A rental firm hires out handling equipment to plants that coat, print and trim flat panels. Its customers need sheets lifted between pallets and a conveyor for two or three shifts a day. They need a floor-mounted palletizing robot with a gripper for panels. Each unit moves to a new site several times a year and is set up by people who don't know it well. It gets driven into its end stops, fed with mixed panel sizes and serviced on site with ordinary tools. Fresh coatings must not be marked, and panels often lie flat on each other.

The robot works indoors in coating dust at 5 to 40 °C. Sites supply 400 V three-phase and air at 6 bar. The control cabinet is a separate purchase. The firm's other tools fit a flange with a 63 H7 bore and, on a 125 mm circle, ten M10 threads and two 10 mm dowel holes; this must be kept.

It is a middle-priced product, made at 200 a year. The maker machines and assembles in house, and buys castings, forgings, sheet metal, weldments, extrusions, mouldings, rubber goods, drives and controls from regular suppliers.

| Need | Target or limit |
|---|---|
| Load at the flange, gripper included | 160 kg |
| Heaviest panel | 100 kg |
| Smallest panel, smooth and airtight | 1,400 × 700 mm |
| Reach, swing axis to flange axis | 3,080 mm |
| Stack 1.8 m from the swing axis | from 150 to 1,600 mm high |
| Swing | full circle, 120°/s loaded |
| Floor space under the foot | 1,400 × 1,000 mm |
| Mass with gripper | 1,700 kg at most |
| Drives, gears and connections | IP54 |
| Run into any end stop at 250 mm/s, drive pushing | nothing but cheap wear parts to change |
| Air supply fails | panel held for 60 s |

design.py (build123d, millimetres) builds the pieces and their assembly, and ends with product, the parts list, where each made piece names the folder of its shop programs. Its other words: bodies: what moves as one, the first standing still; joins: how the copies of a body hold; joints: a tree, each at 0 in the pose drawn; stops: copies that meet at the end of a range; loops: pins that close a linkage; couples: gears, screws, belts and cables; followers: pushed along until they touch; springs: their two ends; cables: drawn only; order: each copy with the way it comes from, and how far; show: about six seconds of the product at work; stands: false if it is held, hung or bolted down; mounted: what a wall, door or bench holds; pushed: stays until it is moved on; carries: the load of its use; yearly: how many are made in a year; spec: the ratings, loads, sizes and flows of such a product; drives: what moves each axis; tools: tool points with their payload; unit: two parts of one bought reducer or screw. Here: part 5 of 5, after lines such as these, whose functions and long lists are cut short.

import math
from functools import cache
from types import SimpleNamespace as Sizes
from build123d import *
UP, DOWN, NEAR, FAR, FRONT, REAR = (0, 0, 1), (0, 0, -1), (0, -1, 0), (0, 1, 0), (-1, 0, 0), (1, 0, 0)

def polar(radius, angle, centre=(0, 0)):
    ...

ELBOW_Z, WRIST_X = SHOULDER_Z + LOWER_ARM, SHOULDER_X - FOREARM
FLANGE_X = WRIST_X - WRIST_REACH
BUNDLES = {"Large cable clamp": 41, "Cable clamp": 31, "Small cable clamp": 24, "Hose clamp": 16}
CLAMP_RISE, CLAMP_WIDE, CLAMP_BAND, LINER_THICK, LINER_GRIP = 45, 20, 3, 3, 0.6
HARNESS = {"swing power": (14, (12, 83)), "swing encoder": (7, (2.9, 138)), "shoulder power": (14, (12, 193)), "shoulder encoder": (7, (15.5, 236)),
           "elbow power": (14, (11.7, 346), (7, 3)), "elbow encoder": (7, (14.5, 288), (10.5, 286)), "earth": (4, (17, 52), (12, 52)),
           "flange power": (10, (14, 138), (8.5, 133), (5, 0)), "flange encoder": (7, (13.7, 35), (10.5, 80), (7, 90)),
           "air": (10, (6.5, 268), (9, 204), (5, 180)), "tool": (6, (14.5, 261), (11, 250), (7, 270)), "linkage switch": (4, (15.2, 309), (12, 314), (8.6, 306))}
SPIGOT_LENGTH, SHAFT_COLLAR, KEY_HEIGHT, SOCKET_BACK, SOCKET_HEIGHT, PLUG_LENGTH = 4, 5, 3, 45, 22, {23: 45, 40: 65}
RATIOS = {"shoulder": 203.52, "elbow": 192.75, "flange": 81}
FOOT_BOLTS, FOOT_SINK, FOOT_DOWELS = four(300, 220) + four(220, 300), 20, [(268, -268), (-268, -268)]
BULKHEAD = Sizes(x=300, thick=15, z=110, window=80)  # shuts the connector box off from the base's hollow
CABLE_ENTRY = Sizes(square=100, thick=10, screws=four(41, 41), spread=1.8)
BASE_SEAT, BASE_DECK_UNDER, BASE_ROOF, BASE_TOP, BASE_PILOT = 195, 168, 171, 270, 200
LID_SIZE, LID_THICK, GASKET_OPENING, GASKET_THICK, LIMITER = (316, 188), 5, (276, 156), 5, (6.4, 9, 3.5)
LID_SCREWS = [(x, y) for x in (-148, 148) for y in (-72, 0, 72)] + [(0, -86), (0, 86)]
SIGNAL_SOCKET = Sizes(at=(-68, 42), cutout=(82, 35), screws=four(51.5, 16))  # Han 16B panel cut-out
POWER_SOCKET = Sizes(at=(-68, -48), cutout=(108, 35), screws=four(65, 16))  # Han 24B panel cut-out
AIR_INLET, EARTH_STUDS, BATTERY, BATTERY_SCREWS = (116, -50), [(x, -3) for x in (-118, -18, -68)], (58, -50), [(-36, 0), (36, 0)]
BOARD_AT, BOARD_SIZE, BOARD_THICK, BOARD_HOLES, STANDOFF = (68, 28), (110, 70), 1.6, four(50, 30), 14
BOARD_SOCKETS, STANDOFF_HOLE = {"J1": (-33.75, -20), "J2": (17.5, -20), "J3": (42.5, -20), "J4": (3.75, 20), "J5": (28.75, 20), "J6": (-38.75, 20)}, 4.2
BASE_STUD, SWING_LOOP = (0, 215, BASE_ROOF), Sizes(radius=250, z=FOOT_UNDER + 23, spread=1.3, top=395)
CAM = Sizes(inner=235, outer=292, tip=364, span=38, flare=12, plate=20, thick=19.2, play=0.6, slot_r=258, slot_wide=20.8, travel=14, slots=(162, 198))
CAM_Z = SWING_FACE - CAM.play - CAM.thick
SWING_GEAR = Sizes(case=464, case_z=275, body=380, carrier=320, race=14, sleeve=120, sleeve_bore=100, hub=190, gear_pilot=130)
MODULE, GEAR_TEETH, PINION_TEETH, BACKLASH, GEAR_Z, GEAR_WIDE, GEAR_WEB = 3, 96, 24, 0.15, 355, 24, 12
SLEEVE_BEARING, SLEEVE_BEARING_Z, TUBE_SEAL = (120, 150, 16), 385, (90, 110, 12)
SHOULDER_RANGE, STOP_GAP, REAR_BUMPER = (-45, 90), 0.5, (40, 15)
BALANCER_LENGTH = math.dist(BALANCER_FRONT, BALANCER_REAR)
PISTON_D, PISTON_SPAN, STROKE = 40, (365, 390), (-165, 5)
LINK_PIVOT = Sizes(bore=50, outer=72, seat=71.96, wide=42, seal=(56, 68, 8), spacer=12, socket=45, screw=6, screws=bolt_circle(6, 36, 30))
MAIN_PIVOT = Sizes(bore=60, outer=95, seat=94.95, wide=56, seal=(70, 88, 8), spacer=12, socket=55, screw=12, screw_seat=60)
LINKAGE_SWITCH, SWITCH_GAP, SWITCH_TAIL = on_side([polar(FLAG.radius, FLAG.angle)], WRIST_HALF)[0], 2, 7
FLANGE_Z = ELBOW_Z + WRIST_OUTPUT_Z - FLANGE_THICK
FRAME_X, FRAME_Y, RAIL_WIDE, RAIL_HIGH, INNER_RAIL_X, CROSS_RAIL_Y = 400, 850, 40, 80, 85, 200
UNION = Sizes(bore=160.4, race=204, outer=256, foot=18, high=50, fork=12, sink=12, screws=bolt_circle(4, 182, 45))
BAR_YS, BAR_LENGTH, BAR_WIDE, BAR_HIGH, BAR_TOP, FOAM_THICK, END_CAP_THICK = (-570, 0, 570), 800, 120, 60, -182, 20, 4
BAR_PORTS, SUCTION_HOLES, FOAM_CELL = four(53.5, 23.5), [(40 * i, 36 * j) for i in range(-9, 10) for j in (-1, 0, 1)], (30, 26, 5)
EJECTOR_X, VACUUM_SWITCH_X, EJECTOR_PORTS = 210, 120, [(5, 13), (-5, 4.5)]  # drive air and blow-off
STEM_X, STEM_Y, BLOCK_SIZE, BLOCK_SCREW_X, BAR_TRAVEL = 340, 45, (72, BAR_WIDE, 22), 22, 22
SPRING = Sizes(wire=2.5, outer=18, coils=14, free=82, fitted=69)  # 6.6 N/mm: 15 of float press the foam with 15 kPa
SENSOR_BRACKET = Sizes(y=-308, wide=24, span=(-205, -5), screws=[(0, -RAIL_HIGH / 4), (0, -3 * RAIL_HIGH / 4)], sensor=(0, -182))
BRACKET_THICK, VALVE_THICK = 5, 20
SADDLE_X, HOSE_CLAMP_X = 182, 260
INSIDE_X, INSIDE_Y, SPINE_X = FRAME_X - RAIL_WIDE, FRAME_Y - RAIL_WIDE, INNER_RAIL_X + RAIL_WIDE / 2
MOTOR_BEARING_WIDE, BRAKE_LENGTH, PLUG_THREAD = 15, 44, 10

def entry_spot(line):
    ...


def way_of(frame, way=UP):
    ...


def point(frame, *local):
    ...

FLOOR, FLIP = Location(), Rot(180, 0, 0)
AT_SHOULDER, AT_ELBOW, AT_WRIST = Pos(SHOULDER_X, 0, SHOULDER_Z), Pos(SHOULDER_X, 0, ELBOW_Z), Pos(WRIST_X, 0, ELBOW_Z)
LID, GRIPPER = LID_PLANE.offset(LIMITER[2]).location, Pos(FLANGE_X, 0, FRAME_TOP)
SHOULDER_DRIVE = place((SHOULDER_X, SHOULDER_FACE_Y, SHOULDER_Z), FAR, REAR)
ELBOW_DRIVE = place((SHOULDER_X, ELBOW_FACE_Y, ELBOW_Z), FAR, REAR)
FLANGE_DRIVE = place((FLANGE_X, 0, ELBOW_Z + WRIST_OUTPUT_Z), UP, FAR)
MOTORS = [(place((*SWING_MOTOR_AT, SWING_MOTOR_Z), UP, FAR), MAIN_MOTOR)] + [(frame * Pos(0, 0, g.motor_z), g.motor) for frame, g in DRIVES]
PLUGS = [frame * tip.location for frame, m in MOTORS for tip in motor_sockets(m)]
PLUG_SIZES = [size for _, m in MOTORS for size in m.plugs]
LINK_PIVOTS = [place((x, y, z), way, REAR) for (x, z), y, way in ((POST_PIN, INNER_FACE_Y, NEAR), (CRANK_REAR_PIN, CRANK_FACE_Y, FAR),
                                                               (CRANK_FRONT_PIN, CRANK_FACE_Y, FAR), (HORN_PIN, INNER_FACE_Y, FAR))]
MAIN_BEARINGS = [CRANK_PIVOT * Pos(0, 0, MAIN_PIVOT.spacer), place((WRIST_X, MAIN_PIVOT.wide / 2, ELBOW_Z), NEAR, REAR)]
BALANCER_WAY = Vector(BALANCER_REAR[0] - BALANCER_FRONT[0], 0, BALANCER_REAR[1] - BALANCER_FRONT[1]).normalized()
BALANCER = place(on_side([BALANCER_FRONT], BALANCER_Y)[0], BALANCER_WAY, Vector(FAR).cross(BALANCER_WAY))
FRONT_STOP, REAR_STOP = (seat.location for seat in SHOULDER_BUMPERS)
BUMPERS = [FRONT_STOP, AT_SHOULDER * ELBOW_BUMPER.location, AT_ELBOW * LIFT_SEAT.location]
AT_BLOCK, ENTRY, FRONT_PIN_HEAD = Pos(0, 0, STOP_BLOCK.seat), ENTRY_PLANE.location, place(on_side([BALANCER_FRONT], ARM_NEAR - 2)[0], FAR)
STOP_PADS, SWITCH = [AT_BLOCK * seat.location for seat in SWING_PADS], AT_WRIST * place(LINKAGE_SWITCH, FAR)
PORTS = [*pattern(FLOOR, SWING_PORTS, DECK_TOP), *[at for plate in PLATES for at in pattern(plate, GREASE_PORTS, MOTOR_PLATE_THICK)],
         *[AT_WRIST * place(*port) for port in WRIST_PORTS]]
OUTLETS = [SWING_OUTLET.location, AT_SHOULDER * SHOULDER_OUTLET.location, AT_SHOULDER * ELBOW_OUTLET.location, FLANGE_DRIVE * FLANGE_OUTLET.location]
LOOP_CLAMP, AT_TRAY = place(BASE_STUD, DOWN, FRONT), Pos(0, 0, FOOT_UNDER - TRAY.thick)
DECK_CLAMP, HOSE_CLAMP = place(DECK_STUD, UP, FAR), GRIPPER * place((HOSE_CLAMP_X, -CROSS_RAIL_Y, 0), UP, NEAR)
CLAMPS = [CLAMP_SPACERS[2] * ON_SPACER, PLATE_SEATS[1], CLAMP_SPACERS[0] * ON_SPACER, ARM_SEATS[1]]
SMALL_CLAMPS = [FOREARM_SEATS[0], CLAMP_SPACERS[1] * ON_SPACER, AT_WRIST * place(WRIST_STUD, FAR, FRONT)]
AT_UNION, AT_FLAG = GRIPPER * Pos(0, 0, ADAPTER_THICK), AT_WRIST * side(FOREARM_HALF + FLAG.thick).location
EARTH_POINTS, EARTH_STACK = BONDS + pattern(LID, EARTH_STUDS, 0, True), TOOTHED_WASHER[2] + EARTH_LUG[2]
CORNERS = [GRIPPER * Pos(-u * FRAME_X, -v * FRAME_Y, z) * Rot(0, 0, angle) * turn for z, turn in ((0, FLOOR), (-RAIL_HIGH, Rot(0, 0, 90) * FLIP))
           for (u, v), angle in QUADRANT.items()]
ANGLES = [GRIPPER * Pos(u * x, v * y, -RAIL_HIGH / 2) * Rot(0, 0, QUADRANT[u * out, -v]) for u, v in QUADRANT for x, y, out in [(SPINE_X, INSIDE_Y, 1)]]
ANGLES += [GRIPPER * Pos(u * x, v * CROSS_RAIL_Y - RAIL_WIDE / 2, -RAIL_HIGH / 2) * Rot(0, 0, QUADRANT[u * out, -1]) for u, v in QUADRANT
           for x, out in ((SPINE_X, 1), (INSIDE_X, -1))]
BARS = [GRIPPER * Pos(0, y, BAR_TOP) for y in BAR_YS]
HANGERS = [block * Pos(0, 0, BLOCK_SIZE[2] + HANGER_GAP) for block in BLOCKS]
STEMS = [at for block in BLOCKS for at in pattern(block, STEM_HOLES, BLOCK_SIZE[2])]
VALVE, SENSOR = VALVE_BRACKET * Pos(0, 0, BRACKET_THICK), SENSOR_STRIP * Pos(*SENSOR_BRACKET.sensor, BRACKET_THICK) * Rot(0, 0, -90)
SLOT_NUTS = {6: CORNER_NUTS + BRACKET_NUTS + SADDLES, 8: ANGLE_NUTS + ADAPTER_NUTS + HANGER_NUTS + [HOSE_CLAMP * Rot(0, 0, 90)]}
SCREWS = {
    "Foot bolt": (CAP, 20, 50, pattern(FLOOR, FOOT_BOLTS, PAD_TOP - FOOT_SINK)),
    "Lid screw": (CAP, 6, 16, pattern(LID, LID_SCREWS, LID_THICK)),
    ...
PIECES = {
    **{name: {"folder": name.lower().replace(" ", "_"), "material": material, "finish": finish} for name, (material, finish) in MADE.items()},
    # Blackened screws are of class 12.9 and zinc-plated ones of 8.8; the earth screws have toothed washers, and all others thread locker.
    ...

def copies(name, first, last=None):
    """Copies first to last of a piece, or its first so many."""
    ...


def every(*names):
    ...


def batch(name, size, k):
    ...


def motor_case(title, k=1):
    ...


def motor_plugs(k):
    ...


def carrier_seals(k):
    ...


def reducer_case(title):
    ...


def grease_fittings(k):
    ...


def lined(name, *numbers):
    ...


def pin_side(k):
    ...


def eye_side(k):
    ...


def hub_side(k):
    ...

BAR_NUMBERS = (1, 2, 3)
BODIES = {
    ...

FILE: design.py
    "crank": ["Bell crank-1", "Bumper-3", "Crank cap-1", *hub_side(1), *pin_side(2), *pin_side(3)],
    "rear link": ["Rear link-1", *eye_side(1), *eye_side(2)],
    "upper link": ["Upper link-1", *eye_side(3), *pin_side(4)],
    "wrist": ["Wrist housing-1", "Wrist shaft-1", "Wrist sleeve-1", "Pivot bearing inner-2", *eye_side(4), *reducer_case("Flange"), "Flange O-ring-1", *motor_case("Flange"),
              "Motor O-ring-4", *motor_plugs(4), *grease_fittings(4), *lined("Small cable clamp", 3), "Torque pin-1", "Union stator-1", "Linkage switch-1",
              *every("Wrist case screw", "Flange motor screw", "Sleeve screw", "Wrist shaft screw")],
    "flange rotor": ["Flange motor rotor-1", "Flange reducer input-1", "Input gear screw-3"],
    "gripper": ["Tool flange-1", "Flange reducer carrier-1", "Adapter plate-1", "Tool dowel-1", *copies("Outer rail", 2), *copies("Inner rail", 2), *copies("End rail", 2),
                *copies("Cross rail", 4), *copies("Corner plate", len(CORNERS)), *copies("Frame angle", len(ANGLES)), *copies("Hanger plate", len(HANGERS)),
                *copies("Hanger spring", len(STEMS)), *[nut for size, at in SLOT_NUTS.items() for nut in copies(f"Slot nut M{size}", len(at))], "Valve bracket-1", "Valve-1",
                "Sensor bracket-1", "Panel sensor-1", "Union rotor-1", *lined("Hose clamp", 1), *copies("Hose saddle", 2), "Drain plug-4",
                *copies("Stem bush", len(STEMS)), *every("Saddle screw", "Union screw"),
                *every("Flange screw", "Tool screw", "Adapter screw", "Angle screw", "Corner screw", "Hanger screw", "Bracket screw", "Sensor screw", "Valve screw")],
    **{f"bar {k}": [f"Vacuum bar-{k}", f"Foam pad-{k}", f"Ejector-{k}", f"Vacuum switch-{k}", *batch("End cap screw", 8, k), *batch("Cell valve", len(SUCTION_HOLES), k),
                    *[copy for name in ("Bar end cap", "End cap gasket", "Bar block") for copy in batch(name, 2, k)],
                    *[copy for name in ("Block screw", "Hanger stem", "Stem screw", "Stem washer", "Washer screw") for copy in batch(name, 4, k)]] for k in BAR_NUMBERS},
}

EYES = {1: "Rear link-1", 2: "Rear link-1", 3: "Upper link-1", 4: "Wrist housing-1"}
PRESSED = [
    ("Foot dowel-1", "Floor plate-1"), ("Foot diamond pin-1", "Floor plate-1"), *[(dowel, "Turntable-1") for dowel in copies("Post dowel", 2)],
    *[(dowel, "Lower arm-1") for dowel in copies("Carrier dowel", 2)], ("Tool dowel-1", "Adapter plate-1"),
    *[(standoff, "Connector lid-1") for standoff in copies("Standoff", 4)], ("Zeroing pin-1", "Stop block-1"), ("Stop dowel-1", "Stop block-1"), ("Tube seal-1", "Turntable-1"),
    ("Sleeve bearing inner-1", "Swing reducer input-1"), ("Input seal-1", "Motor plate-1"), ("Input seal-2", "Motor plate-2"), ("Pinion bearing inner-1", "Swing pinion-1"),
    *[(f"{name}-{k + 1}", f"{seat}-{k // 2 + 1}") for k in range(len(STEMS)) for name, seat in (("Hanger stem", "Bar block"), ("Stem bush", "Hanger plate"))],
    ("Pivot bearing outer-1", "Bell crank-1"), ("Pivot seal-1", "Bell crank-1"), ("Crank cap-1", "Bell crank-1"), ("Pivot bearing inner-1", "Crank pin-1"),
    ("Pivot bearing outer-2", "Forearm-1"), ("Pivot seal-2", "Forearm-1"), ("Wrist seal-1", "Forearm-1"), ("Pivot bearing inner-2", "Wrist shaft-1"),
    *[pair for k, eye in EYES.items() for pair in ((f"Link bearing outer-{k}", eye), (f"Link seal-{k}", eye), (f"Link bearing inner-{k}", f"Link pin-{k}"))],
]


def hinge(name, on, moves, at, axis=NEAR, **more):
    return {"name": name, "type": "hinge", "on": on, "moves": moves, "at": list(at), "axis": list(axis), **more}


def link_centre(k):
    return point(LINK_PIVOTS[k - 1], 0, 0, LINK_PIVOT.spacer + LINK_PIVOT.wide / 2)


JOINTS = [
    hinge("swing", "base", "turntable", (0, 0, SWING_GEAR.case_z), UP, range=[-180, 180]),
    hinge("cam slip", "turntable", "cam", (0, 0, CAM_Z + CAM.thick / 2), UP, range=[-CAM.travel, CAM.travel]),
    hinge("shoulder", "turntable", "lower arm", point(SHOULDER_DRIVE, 0, 0, 60), range=list(SHOULDER_RANGE), after={"elbow": 15}),
    hinge("elbow", "lower arm", "forearm", point(ELBOW_DRIVE, 0, 0, 60), range=[-76, 60.5], after={"shoulder": 46}),
    hinge("wrist pivot", "forearm", "wrist", (WRIST_X, 0, ELBOW_Z)),
    hinge("flange", "wrist", "gripper", point(FLANGE_DRIVE, 0, 0, 40), UP, range=[-360, 360]),
    hinge("crank pivot", "lower arm", "crank", point(MAIN_BEARINGS[0], 0, 0, MAIN_PIVOT.wide / 2)),
    hinge("rear link pivot", "turntable", "rear link", link_centre(1)),
    hinge("upper link pivot", "crank", "upper link", link_centre(3)),
    hinge("balancer pivot", "lower arm", "balancer barrel", point(BALANCER, 0, 0, 0)),
    {"name": "balancer stroke", "type": "slide", "on": "balancer barrel", "moves": "balancer rod", "at": point(BALANCER, 0, 0, PISTON_SPAN[1]), "axis": list(BALANCER_WAY),
     "range": list(STROKE)},
    hinge("centre gear", "turntable", "centre gear", (0, 0, SLEEVE_BEARING_Z), UP),
    *[hinge(f"{name} rotor", on, f"{name} rotor", point(frame, 0, 0, 10), axis) for (frame, _), (name, on, axis) in zip(MOTORS, (
        ("swing", "turntable", UP), ("shoulder", "turntable", NEAR), ("elbow", "forearm", NEAR), ("flange", "wrist", UP)))],
    *[{"name": f"bar {k} float", "type": "slide", "on": "gripper", "moves": f"bar {k}", "at": point(STEMS[4 * k - 4], 0, 0, SPRING.fitted), "axis": list(UP),
       "range": [0, BAR_TRAVEL]} for k in BAR_NUMBERS],
]


def put(names, way=None, travel=0, **more):
    return {"put": [names] if isinstance(names, str) else list(names), **({"from": list(way), "travel": travel} if way else {}), **more}


def group(name, *steps):
    return {"group": name, "steps": list(steps)}


def screw_in(name, first=1, last=None, out=60):
    """One step for each way in which these screws point."""
    _, _, length, places = SCREWS[name]
    ways = {}
    for k in range(first, (last or len(places)) + 1):
        ways.setdefault(tuple(way_of(places[k - 1])), []).append(f"{name}-{k}")
    return [put(names, way, length + out) for way, names in ways.items()]


def plug_in(k):
    return put(motor_plugs(k), way_of(PLUGS[2 * k - 1]), 30)


def plug_outlet(k):
    return put(f"Drain plug-{k}", way_of(OUTLETS[k - 1]), 20)


def lay_lugs(first, last, way):
    return [put(copies(name, first, last), way, 20) for name in ("Toothed washer", "Earth lug")]


def fit_motor(k, title, copy, gear, way, travel):
    """The motor takes its O-ring and gear on the bench."""
    back = [-v for v in way]
    return [group(f"motor {k}", put([*motor_case(title, copy), f"{title} motor rotor-{copy}"]), put(f"Motor O-ring-{k}", back, 100), *[put(part, back, 200) for part in gear]),
            put(f"@motor {k}", way, travel)]


def close_drive(k, title, motor, copy):
    return [group(f"plate {k}", put(f"Motor plate-{k}"), put(f"Input seal-{k}", FAR, 40), put(grease_fittings(k + 1), FAR, 20)),
            put(f"Plate O-ring-{k}", FAR, 60), put(f"@plate {k}", FAR, 80), *screw_in("Plate screw", 8 * k - 7, 8 * k),
            *fit_motor(k + 1, motor, copy, [f"{title} reducer input-1", f"Input gear screw-{k}"], FAR, 160), *screw_in("Motor screw", 4 * k + 1, 4 * k + 4), plug_in(k + 1)]


def fill_eye(k):
    out = way_of(LINK_PIVOTS[k - 1])
    back = [-v for v in out]
    return [put([f"Link bearing inner-{k}", f"Link bearing outer-{k}"], out, 70), put(f"Link seal-{k}", back, 30), put(f"Link spacer-{k}", back, 30)]


def pin_eye(k):
    out = way_of(LINK_PIVOTS[k - 1])
    return [put(f"Link pin-{k}", out, 130), *screw_in("Link pin screw", 6 * k - 5, 6 * k), put(f"Link cap-{k}", out, 30), *screw_in("Link cap screw", 8 * k - 7, 8 * k)]


def fill_hub(k):
    return [put([f"Pivot bearing inner-{k}", f"Pivot bearing outer-{k}"], NEAR, 100), put(f"Circlip-{k}", NEAR, 40), put(f"Pivot seal-{k}", FAR, 40)]


def slide_nuts(rails):
    """The slot nuts of one kind of rail slide in from its nearer end."""
    ways = {}
    for size, places in SLOT_NUTS.items():
        for k, at in enumerate(places, 1):
            x, y, _ = at.position - GRIPPER.position
            if abs(way_of(at, REAR)[0]) > 0.5:
                kind, way = "End" if abs(y) > INSIDE_Y - 1 else "Cross", REAR if x > 0 else FRONT
            else:
                kind, way = "Outer" if abs(x) > INSIDE_X - 1 else "Inner", FAR if y > 0 else NEAR
            if kind == rails:
                ways.setdefault(way, []).append(f"Slot nut M{size}-{k}")
    return [put(names, way, FRAME_X if way[0] else FRAME_Y + 20) for way, names in ways.items()]


def build_bar(k):
    blocks = 2 * k - 1, 2 * k
    return [*[group(f"block {j}", put(f"Bar block-{j}"), put(batch("Hanger stem", 2, j), UP, 30), *screw_in("Stem screw", 2 * j - 1, 2 * j)) for j in blocks],
            group(f"bar {k}", put(f"Vacuum bar-{k}"), put(batch("Cell valve", len(SUCTION_HOLES), k), DOWN, 20),
                  *[put(f"{name}-{2 * k - j}", way, 20) for name in ("End cap gasket", "Bar end cap") for j, way in enumerate((FRONT, REAR))],
                  *screw_in("End cap screw", 8 * k - 7, 8 * k), put(f"Foam pad-{k}", DOWN, 30), put([f"Ejector-{k}", f"Vacuum switch-{k}"], UP, 30),
                  *[put(f"@block {j}", UP, 30) for j in blocks], *screw_in("Block screw", 4 * k - 3, 4 * k), put(batch("Hanger spring", 4, k), UP, 110))]


def hang_bar(k):
    return [put(f"@bar {k}", DOWN, 60), put(batch("Stem washer", 4, k), UP, 100), *screw_in("Washer screw", 4 * k - 3, 4 * k, out=100)]


OUT, IN = way_of(LID), way_of(LID, DOWN)
ORDER = [
    put("Floor plate-1"), put(["Foot dowel-1", "Foot diamond pin-1"], UP, 40),
    group("swing reducer", put([*reducer_case("Swing"), "Swing reducer carrier-1", "Swing reducer input-1"]), put("Tube O-ring-1", DOWN, 20),
          put("Cable tube-1", DOWN, 270), *screw_in("Tube screw"), put("Centre gear-1", UP, 120),
          *screw_in("Centre gear screw"), put(["Sleeve bearing inner-1", "Sleeve bearing outer-1"], UP, 70), put("Swing O-ring-1", UP, 120)),
    group("pedestal", put("Turntable-1"), put("Tube seal-1", DOWN, 110), put("@swing reducer", DOWN, 130), *screw_in("Swing case screw"),
          put("Swing cam-1", DOWN, 150), put(copies("Cam screw", 2), DOWN, 100), put("Drain O-ring-1", DOWN, 20), put("Base-1", DOWN, 110), *screw_in("Swing carrier screw"),
          # The harness is drawn in, and its loop laid untwisted with the swing at zero, before the tray closes the base.
          put(lined("Large cable clamp", 2), DOWN, 160), put("Wear strip-1", DOWN, 60), put("Cable tray-1", DOWN, 30), *screw_in("Tray screw")),
    put("@pedestal", UP, 80), *[put([f"Foot bolt-{k}" for k, (_, y) in enumerate(FOOT_BOLTS, 1) if s * y > 0], path=[[0, 0, 80], [0, s * 400, 0]]) for s in (-1, 1)],
    group("stop", put("Stop block-1"), put("Stop dowel-1", DOWN, 30)),
    put("@stop", UP, 40), *screw_in("Stop block screw"), put("Zeroing pin-1", UP, 70), put("Stop pad-1", NEAR, 20), put("Stop pad-2", FAR, 20),
    put([*grease_fittings(1), *lined("Large cable clamp", 1)], UP, 20), plug_outlet(1),
    put("Cable entry-1", REAR, 280), *screw_in("Entry screw", out=260), *lay_lugs(1, 1, UP), *screw_in("Bonding screw", 1, 1),
    put(copies("Post dowel", 2), FAR, 30), put("Link post-1", FAR, 90), *screw_in("Post screw"),
    put("Bumper-1", way_of(FRONT_STOP), 20), put("Rear bumper-1", way_of(REAR_STOP), 20),
    put("Shoulder O-ring-1", FAR, 60), put([*reducer_case("Shoulder"), "Shoulder reducer carrier-1"], FAR, 400), *screw_in("Shoulder case screw"),
    group("crank", put("Bell crank-1"), *fill_hub(1), put("Crank spacer-1", FAR, 30), put("Bumper-3", way_of(BUMPERS[2]), 20)),
    group("lower arm", put("Lower arm-1"), put([*copies("Carrier dowel", 2), "Clamp spacer-1"], FAR, 30), put(lined("Cable clamp", 3, 4), FAR, 30), put("Bumper-2", way_of(BUMPERS[1]), 20),
          *lay_lugs(2, 2, FAR), *screw_in("Bonding screw", 2), plug_outlet(2), plug_outlet(3)),
    put(carrier_seals(1), NEAR, 20), put("@lower arm", NEAR, 300), *screw_in("Shoulder carrier bolt"),
    put(["Balancer barrel-1", "Balancer rod-1"], path=[[120, 0, 0], [700, 0, 130], [500, 0, 0]]),
    put("Front balancer pin-1", NEAR, 170), *screw_in("Front pin set screw"), put("Puller plug-1", NEAR, 20), put("Rear balancer pin-1", FAR, 220), *screw_in("Rear pin screw"),
    *close_drive(1, "Shoulder", "Main", 2), put("Clamp spacer-3", FAR, 30), put(lined("Cable clamp", 1), FAR, 20),
    put("@crank", NEAR, 220), put("Crank pin-1", NEAR, 160), *screw_in("Crank pin screw"), put("Crank cap-1", NEAR, 30),
    group("rear link", put("Rear link-1"), *fill_eye(1), *fill_eye(2)), put("@rear link", REAR, 300), *pin_eye(1), *pin_eye(2),
    group("pinion", put("Swing pinion-1"), put(["Pinion bearing inner-1", "Pinion bearing outer-1"], UP, 130)),
    *fit_motor(1, "Main", 1, ["@pinion", "Pinion washer-1", "Pinion screw-1"], UP, 400), *screw_in("Motor screw", 1, 4), plug_in(1),
    group("forearm", put("Forearm-1"), put("Elbow O-ring-1", NEAR, 30), put([*reducer_case("Elbow"), "Elbow reducer carrier-1"], NEAR, 140), *screw_in("Elbow case screw"),
          *fill_hub(2), put("Wrist seal-1", NEAR, 40), put("Clamp spacer-2", FAR, 30), put(lined("Small cable clamp", 1, 2), FAR, 30),
          put(copies("Forearm edge guard", 2), in_place="wound"), put("Switch flag-1", FAR, 20), *screw_in("Flag screw"), put(carrier_seals(2), NEAR, 20)),
    put("@forearm", FAR, 100), *screw_in("Elbow carrier bolt"), *close_drive(2, "Elbow", "Elbow", 1), put(lined("Cable clamp", 2), FAR, 20),
    group("wrist", put("Wrist housing-1"), *fill_eye(4), *[put(name, way_of(port), 20) for name, port in zip(grease_fittings(4), PORTS[6:])],
          put([*lined("Small cable clamp", 3), "Linkage switch-1"], FAR, 60), put(["Flange O-ring-1", "Torque pin-1"], DOWN, 30),
          put([*reducer_case("Flange"), "Flange reducer carrier-1"], DOWN, 60), *screw_in("Wrist case screw"), plug_outlet(4),
          put("Tool flange-1", DOWN, 30), *screw_in("Flange screw")),
    put("@wrist", FRONT, 200), put("Wrist shaft-1", NEAR, 220), put("Wrist sleeve-1", FAR, 120), *screw_in("Sleeve screw"), *screw_in("Wrist shaft screw"),
    *fit_motor(4, "Flange", 1, ["Flange reducer input-1", "Input gear screw-3"], UP, 450), *screw_in("Flange motor screw", out=340), plug_in(4),

    group("upper link", put("Upper link-1"), *fill_eye(3)), put("@upper link", UP, 150), *pin_eye(3), *pin_eye(4),
    group("lid", put("Connector lid-1"), put(copies("Standoff", 4), OUT, 20), put(["Signal socket-1", "Power socket-1", "Air inlet-1"], OUT, 40), *screw_in("Socket screw"),
          put(["Air inlet nut-1", "Battery pack-1", "Encoder board-1"], IN, 40), *screw_in("Battery screw"), *screw_in("Board screw"),
          *lay_lugs(3, len(EARTH_POINTS), IN), *screw_in("Earth screw"), put(copies("Earth nut", len(EARTH_STUDS)), OUT, 30)),
    put("Lid gasket-1", OUT, 20), put(copies("Gasket limiter", len(LID_SCREWS)), OUT, 20), put("@lid", OUT, 60), *screw_in("Lid screw"),
    *[step for k in BAR_NUMBERS for step in build_bar(k)],
    *[group(f"hanger {k}", put(f"Hanger plate-{k}"), put(batch("Stem bush", 2, k), DOWN, 20)) for k in range(1, len(HANGERS) + 1)],
    # The gripper is built on a bench, and goes on and off at the dowelled flange while its middle bar is unhooked.
    group("gripper", put(copies("Inner rail", 2)), *slide_nuts("Inner"), put(copies("Cross rail", 4), UP, 100), *slide_nuts("Cross"), put(copies("End rail", 2), UP, 100),
          *slide_nuts("End"), put(copies("Outer rail", 2), UP, 100), *slide_nuts("Outer"), put(copies("Frame angle", len(ANGLES)), UP, 100), *screw_in("Angle screw"),
          put(copies("Corner plate", 4), UP, 20), put([*copies("Corner plate", 5, 8), *copies("Hose saddle", 2)], DOWN, 20), *screw_in("Corner screw"), *screw_in("Saddle screw"),
          *[put(f"@hanger {k}", DOWN, 20) for k in range(1, len(HANGERS) + 1)], *screw_in("Hanger screw"),
          put("Valve bracket-1", FAR, 20), put("Sensor bracket-1", FRONT, 20), *screw_in("Bracket screw"), put("Valve-1", FAR, 30), *screw_in("Valve screw"),
          put("Panel sensor-1", FRONT, 20), *screw_in("Sensor screw"), put("Adapter plate-1", UP, 30), *screw_in("Adapter screw"), put("Tool dowel-1", UP, 30),
          put(["Union rotor-1", "Union stator-1"], UP, 30), *screw_in("Union screw"), put(lined("Hose clamp", 1), UP, 20), *hang_bar(1), *hang_bar(3)),
    put("@gripper", DOWN, 120), *screw_in("Tool screw"), *hang_bar(2),
]


# Cables and hoses

def via(body, frame, *stations):
    """Points of a way on one body, each as (x, y, z, heading)."""
    return [[body, point(frame, x, y, z), way_of(frame, Vector(heading).normalized())] for x, y, z, heading in stations]


def clamped(body, clamp, off=0):
    """Straight through a clamp's liner."""
    return via(body, clamp, *[(s * (CLAMP_WIDE / 2 + 2), 0, CLAMP_RISE + off, REAR) for s in (-1, 1)])


def lane(way, *spots):
    """The line of one cable in the bundles that follow a way."""
    before, up, line = Vector(way[0][2]), Vector(UP), []
    for k, (body, spot, heading) in enumerate(way):
        radius, angle = spots[(k >= len(TO_DECK)) + (k >= len(TO_ELBOW))]
        if way[k] in LOOSE:
            radius *= SWING_LOOP.spread
        turn = before.cross(Vector(heading))
        if turn.length > 0.001:
            up = up.rotate(Axis((0, 0, 0), turn), before.get_angle(Vector(heading)))
        before = Vector(heading)
        line.append([body, [round(v, 2) for v in Vector(spot) + up.rotate(Axis((0, 0, 0), before), angle) * radius], heading])
    return line


def cable(diameter, *ways, finish="black rubber"):
    return {"d": diameter, "finish": finish, "through": [station for way in ways for station in way]}


def at_lid(centre, across=0, depth=18 - LID_THICK, heading=DOWN):
    return via("base", LID, (centre[0] + across, centre[1], -depth, heading))


def at_board(socket, heading=DOWN, across=0):
    x, y = BOARD_SOCKETS[socket]
    return at_lid((BOARD_AT[0] + x, BOARD_AT[1] - y), across, STANDOFF + BOARD_THICK - LID_THICK, heading)


def at_plug(body, k):
    return via(body, PLUGS[k], (0, 0, PLUG_LENGTH[PLUG_SIZES[k]] - PLUG_THREAD, DOWN))


def harness(line, start, trunk, *ends, **look):
    """One line from the lid, in a bight across the connector box that lets the lid come off, through the cable entry and along a trunk."""
    (diameter, *spot), (_, y, z) = HARNESS[line], start[0][1]
    bight = via("base", FLOOR, (415, y / 3 - math.copysign(45, y), (z + BULKHEAD.z) / 2, FRONT))
    entry = via("base", ENTRY, *[(*entry_spot(line), depth, DOWN) for depth in (CABLE_ENTRY.thick, -BULKHEAD.thick)])
    return cable(diameter, start, bight, entry, lane(trunk, *spot), *ends, **look)


def at_earth(k, heading=DOWN):
    return via("lower arm" if k == 1 else "base", EARTH_POINTS[k], (0, 0, EARTH_STACK + 6, heading))


def at_valve(across, high, heading=UP):
    return via("gripper", VALVE, (-across, high, VALVE_THICK, heading))


def on_tray(radius, *angles, centre=(0, 0)):
    """Anticlockwise along an arc of the swing's loop."""
    return via("base", FLOOR, *[(*polar(radius, angle, centre), SWING_LOOP.z, (*polar(1, angle + 90), 0)) for angle in angles])


# The harness loops round the swing axis in the base, and round shoulder and elbow on the far side. A clamp grips it at each end of each loop.
# The swing's loop slides on its tray as it winds and unwinds, and its whole length shares the twist with the run in the tube.
CURL = SWING_LOOP.radius / (1 + math.sqrt(2))  # two equal bends lead from the loop in to the axis and up
TO_LOOP = [*via("base", FLOOR, (BULKHEAD.x / 2, BASE_STUD[1] / 2, (BULKHEAD.z + BASE_ROOF - CLAMP_RISE) / 2, (-1, 4, 0))), *clamped("base", LOOP_CLAMP)]
LOOSE = [*on_tray(SWING_LOOP.radius, 180, 225, 270, 315), *on_tray(CURL, 22.5, 90, centre=(CURL, -CURL)), *via("base", FLOOR, (0, 0, SWING_LOOP.z + CURL, UP))]
OVER_DECK = [*via("turntable", FLOOR, (0, 0, SWING_LOOP.top, UP), (0, 0, 435, UP), (-58, 42, 505, (-4, 3, 0))), *clamped("turntable", DECK_CLAMP)]
TO_DECK = [*TO_LOOP, *LOOSE, *OVER_DECK]
TO_ELBOW = [*TO_DECK, *via("turntable", FLOOR, (-94, 255, 553, UP), (-92, 225, 700, UP)), *clamped("turntable", CLAMPS[0]),
            *via("turntable", AT_SHOULDER, (60, 260, 220, (0, 1, 3)), (150, 270, 420, (5, -4, 8))), *via("lower arm", AT_SHOULDER, (165, 110, 525, (-2, -4, 1))),
            *clamped("lower arm", CLAMPS[2]), *via("lower arm", AT_SHOULDER, (-110, -25, 660, (1, -1, 4))), *clamped("lower arm", CLAMPS[3]),
            *via("lower arm", AT_ELBOW, (215, 60, -160, (1, 1, 0))), *via("forearm", AT_ELBOW, (270, 210, 10, (-1, 0, 3))), *clamped("forearm", CLAMPS[1])]
TO_WRIST = [*TO_ELBOW, *clamped("forearm", SMALL_CLAMPS[0]), *via("forearm", AT_ELBOW, (-372, 41, 32, (-3, -2, 0)), (-560, 0, 45, FRONT), (-770, 41, 50, (-1, 1, 0))),
            *clamped("forearm", SMALL_CLAMPS[1]), *via("forearm", AT_WRIST, (125, 225, 0, (-4, 0, -1))), *clamped("wrist", SMALL_CLAMPS[2])]
SLEEVED = [OVER_DECK, TO_ELBOW[len(TO_DECK):], TO_WRIST[len(TO_ELBOW):]]
MOTOR_WAYS = {  # trunk, body, and the bends before the power and the encoder plug
    "swing": (TO_DECK, "turntable", [via("turntable", FLOOR, (50, 410, 640, UP)), via("turntable", FLOOR, (75, 420, 680, UP))]),
    "shoulder": (TO_DECK, "turntable", [via("turntable", FLOOR, (10, 395, 580, UP)), via("turntable", FLOOR, (-30, 475, 590, UP))]),
    "elbow": (TO_ELBOW, "forearm", [via("forearm", AT_ELBOW, (-75, 215, 135, FAR), (10, 300, 135, REAR), (220, 300, 60, DOWN)),
                                    via("forearm", AT_ELBOW, (-100, 250, 135, FAR), (10, 380, 125, REAR), (175, 380, 55, DOWN))]),
    "flange": (TO_WRIST, "wrist", [via("wrist", AT_WRIST, (-205, 185, 45, UP)), via("wrist", AT_WRIST, (-200, 200, 80, UP))]),
}


def to_union(angle):
    """From the wrist's clamp down to a port in the rim of the union's stator."""
    port, inward = (UNION.foot + UNION.high) / 2, (*polar(-1, angle), 0)
    return via("wrist", AT_UNION, (*polar(UNION.outer / 2 + 60, angle), port + 70, DOWN), (*polar(UNION.outer / 2, angle), port, inward))


def to_valve(angle, off, port):
    """From the foot of the union's rotor across the frame."""
    return [*via("gripper", AT_UNION, (*polar(UNION.outer / 2, angle), UNION.foot / 2, (*polar(1, angle), 0))), *clamped("gripper", HOSE_CLAMP, off),
            *via("gripper", GRIPPER, (HOSE_CLAMP_X, -520, 22 + off, NEAR)), *at_valve(16, port, DOWN)]


def from_valve(column, row, x, y):
    """Down behind the end rail, and beside the inner rail through the saddles as far as y."""
    under = [(x, at, -RAIL_HIGH - 4, FAR) for at in (-580, y) if y > -580]
    return at_valve(column, 16 + 7 * row) + via("gripper", GRIPPER, (x + 75, -715 + 7 * row, -70, (-1, 1, -1)), *under)


CABLES = [
    *[harness(f"{axis} {kind}", start, trunk, bend, at_plug(body, 2 * k + j)) for k, (axis, (trunk, body, bends)) in enumerate(MOTOR_WAYS.items())
      for j, (kind, start, bend) in enumerate(zip(("power", "encoder"), (at_lid(POWER_SOCKET.at, 18 * k - 16), at_board(f"J{k + 2}")), bends))],
    harness("air", at_lid(AIR_INLET, depth=22 - LID_THICK), TO_WRIST, to_union(100)), cable(HARNESS["air"][0], to_valve(-25, -3, 24)),
    harness("tool", at_lid(SIGNAL_SOCKET.at, -12), TO_WRIST, to_union(88)), cable(HARNESS["tool"][0], to_valve(-12, 5, 44)),
    harness("linkage switch", at_lid(SIGNAL_SOCKET.at, 0), TO_WRIST, via("wrist", AT_WRIST, (-195, 160, 10, UP), (-160, 170, 35, REAR)),
            via("wrist", SWITCH, (0, 0, SWITCH_TAIL, DOWN))),
    cable(9, at_lid(SIGNAL_SOCKET.at, 12), via("base", LID, (-8, 45, -68, REAR)), at_board("J1", UP)),  # encoder supply and data
    cable(7, at_lid(SIGNAL_SOCKET.at, -30), via("base", LID, (-98, -3, -58, NEAR)), at_lid(POWER_SOCKET.at, -30, heading=UP)),  # brake pairs, into the power cables
    *[cable(2, at_lid(BATTERY, 10 + pole, 20), via("base", LID, (51 + pole, -21, -50, (-3, 5, 0))), at_board("J6", UP, pole), finish=f"{colour} rubber")
      for pole, colour in ((-1.25, "red"), (1.25, "black"))],  # battery
    cable(4, at_lid(POWER_SOCKET.at, -50), via("base", LID, (-118, -25, -36, FAR)), at_earth(2), finish="green rubber"),  # earth
    cable(4, at_earth(3, UP), via("base", FLOOR, (440, -18, 110, FRONT), (415, 7, 95, FAR), (440, 32, 85, REAR), (505, 12, 80, REAR)), at_earth(0), finish="green rubber"),
    harness("earth", at_earth(4, UP), TO_ELBOW[:TO_ELBOW.index(clamped("lower arm", CLAMPS[2])[1]) + 1],
            via("lower arm", AT_SHOULDER, (-88, -40, 620, (0, -3, 1))), at_earth(1), finish="green rubber"),
    *[cable(bundle, way) for bundle, way in zip(BUNDLES.values(), SLEEVED)],  # braided wear sleeves, drawn tight round each bundle
    cable(BUNDLES["Large cable clamp"], TO_LOOP),  # this sleeve ends at the base's clamp, and the swing's loop has none
    *[cable(6, from_valve(4, 2 * k + j, 145 - 14 * k - 7 * j, y - 70), via(f"bar {k + 1}", BARS[k], (EJECTOR_X - 30, *port, REAR)),
            finish="light grey plastic") for k, y in enumerate(BAR_YS) for j, port in enumerate(EJECTOR_PORTS[::-1])],
    *[cable(4, from_valve(28, k, 161 - 5 * k, y - 70), via(f"bar {k + 1}", BARS[k], (VACUUM_SWITCH_X, 0, 14, DOWN)),
            finish="light grey plastic") for k, y in enumerate(BAR_YS)],
    cable(4, at_valve(28, 37), via("gripper", GRIPPER, (300, -680, -30, FAR), (325, -400, -45, FAR), (338, SENSOR_BRACKET.y, -120, DOWN)),
          via("gripper", SENSOR, (23, 10, 11, NEAR)), finish="light grey plastic"),
]

product = {
    "name": "Four-axis palletizing robot with foam vacuum gripper",
    "yearly": 200,
    "pieces": PIECES,
    "bodies": BODIES,
    "joins": [[a, b, "press"] for a, b in PRESSED] + [[f"Foam pad-{k}", f"Vacuum bar-{k}", "glue"] for k in BAR_NUMBERS]
    + [["Circlip-1", "Bell crank-1", "snap"], ["Circlip-2", "Forearm-1", "snap"]],
    "joints": JOINTS,
    "loops": [{"between": ["rear link", "crank"], "at": link_centre(2), "axis": NEAR}, {"between": ["upper link", "wrist"], "at": link_centre(4), "axis": NEAR},
              {"between": ["balancer rod", "turntable"], "at": point(BALANCER, 0, 0, BALANCER_LENGTH), "axis": NEAR}],
    "stops": [stop for k in BAR_NUMBERS for stop in (
        {"joint": f"bar {k} float", "at": 0, "between": [f"Stem washer-{4 * k}", f"Hanger plate-{2 * k}"]},
        {"joint": f"bar {k} float", "at": BAR_TRAVEL, "between": [f"Hanger stem-{4 * k}", f"Stem bush-{4 * k}"]})]
    + [{"joint": "cam slip", "at": s * CAM.travel, "between": ["Swing cam-1", "Cam screw-1"]} for s in (-1, 1)],
    "followers": [{"joint": "cam slip", "between": ["Swing cam-1", "Stop pad-1", "Stop pad-2"], "pushed": True}],
    "springs": [{"copy": f"Hanger spring-{k + 1}", "from": [f"bar {k // 4 + 1}", point(at, 0, 0, 0)], "to": ["gripper", point(at, 0, 0, SPRING.fitted)]}
                for k, at in enumerate(STEMS)],
    "couples": [
        {"follows": "centre gear", "drive": "swing", "ratio": -35.6, "between": ["Swing reducer input-1", "Swing reducer carrier-1"], "unit": True},
        {"follows": "swing rotor", "drive": "centre gear", "ratio": -GEAR_TEETH / PINION_TEETH, "between": ["Swing pinion-1", "Centre gear-1"]},
        *[{"follows": f"{name} rotor", "drive": name, "ratio": sense * RATIOS[name], "between": [f"{name.title()} reducer input-1", f"{name.title()} reducer carrier-1"], "unit": True}
          for name, sense in (("shoulder", 1), ("elbow", -1), ("flange", 1))]],
    # Lifting 20 degrees a second at full reach takes 5950 N m RMS. The drive still holds with the charge 15% low; the controller reads the charge off the holding torque.
    # Rated torque lasts to 3000 rpm (126, 88, 93 and 222 deg/s), and rated power from there to the top speeds, where the back EMF is 345 V at most.
    "drives": [
        {"joint": "swing", "by": ["Main motor stator-1", "Main motor rotor-1"], "rated": 3100, "peak": 7000, "speed": 140, "brake": True},
        {"joint": "shoulder", "by": ["Main motor stator-2", "Main motor rotor-2"], "rated": 6000, "peak": 12800, "speed": 136, "brake": True},
        {"joint": "elbow", "by": ["Elbow motor stator-1", "Elbow motor rotor-1"], "rated": 4900, "peak": 12000, "speed": 136, "brake": True},
        {"joint": "flange", "by": ["Flange motor stator-1", "Flange motor rotor-1"], "rated": 400, "peak": 1000, "speed": 350, "brake": True}],
    "tools": [{"on": "Tool flange-1", "at": [FLANGE_X, 0, FLANGE_Z], "payload_kg": 100}],
    # Supply rails, all from the cabinet, through the two sockets on the connector lid:
    #   4 drive outputs, 400 V three-phase: swing and shoulder 30 A (70 A peak, 4 mm2), elbow 26 A (63 A peak, 4 mm2), flange 7.5 A (14 A peak, 1 mm2).
    #     They fill the power socket's 12 poles, and each runs with its earth core to the motor's power plug.
    #   24 V 5 A for the brakes: one output of each drive, through the signal socket to a pair in that motor's power cable. Without current the brakes hold.
    #   5 V 1 A for the encoders: signal socket, fuse on the encoder board, then one cable to each encoder, whose data pair goes back the same way.
    #   3.6 V 0.2 mA from the battery pack keeps the encoders' turn counts. It reaches them through a resistor and a diode, with no path from the 5 V,
    #     so that they see a flat pack; the cabinet reads its voltage too. The board's supercapacitor gives a quarter of an hour to change it.
    #   24 V 2 A for inputs and outputs: the linkage switch on its own cable to the stop circuit; the valves, the pressure switch,
    #     three vacuum switches and the panel sensor on the tool cable, which passes the union's slip ring to the valve unit.
    #   Earth: one wire to each screw. The power socket has the lid's first, and from the other two a wire each runs to base and lower arm.
    #   Air at 6 bar: inlet, hose, rotary union, valve unit, and to each ejector a hose for suction and one for blow-off. A cell that lies open shuts its own valve.
    #     If the air fails, the ejectors' non-return valves keep 100 kg for two minutes, and the pressure switch has the panel set down.
    #     That holds for an airtight panel under all three bars and 700 wide at least, which is held with 8120 N.
    #   At 0.7 bar of vacuum the foam's cells hold 9080 N. With a friction of 0.5 the smallest panel's 8120 N are twice what 100 kg ask
    #     at 15.3 m/s2 sideways, and 1.7 times at the swing's top speed and full reach.
    #   The stop buttons on cabinet and pendant take the torque off all drives and set the brakes; the bistable valve keeps the vacuum on.
    "cables": CABLES,
    "order": ORDER,
    "show": [{"move": {"shoulder": 35, "elbow": 5}, "seconds": 1.2}, {"move": {f"bar {k} float": 15 for k in BAR_NUMBERS}, "seconds": 0.3},
             {"move": {"shoulder": 0, "elbow": 0, **{f"bar {k} float": 0 for k in BAR_NUMBERS}}, "seconds": 1},
             {"move": {"swing": -100, "flange": 190, "shoulder": -10, "elbow": 15}, "seconds": 1.4}, {"move": {"swing": -180, "shoulder": 50, "elbow": -20}, "seconds": 1.3},
             {"move": {"swing": 0, "flange": 0, "shoulder": 0, "elbow": 0}, "seconds": 1.8}],
    "carries": [{"on": copies("Vacuum bar", len(BARS)), "newtons": 1000}],
    "stands": False,
    "mounted": ["Floor plate-1"],
    # IP54 holds for motors, plugs, gear rooms and the connector box; the base's hollow and the arms are open, and drain downward
    "spec": {"grams": 1470000, "volts": 400, "ip": 54, "mates": [["Tool flange-1", "PCD 125"]],
             "flows": [{"of": "air", "bar": 0.7, "in": point(bar, 0, 0, -BAR_HIGH - FOAM_THICK / 2), "out": point(bar, EJECTOR_X, 0, -4)} for bar in BARS]},
}
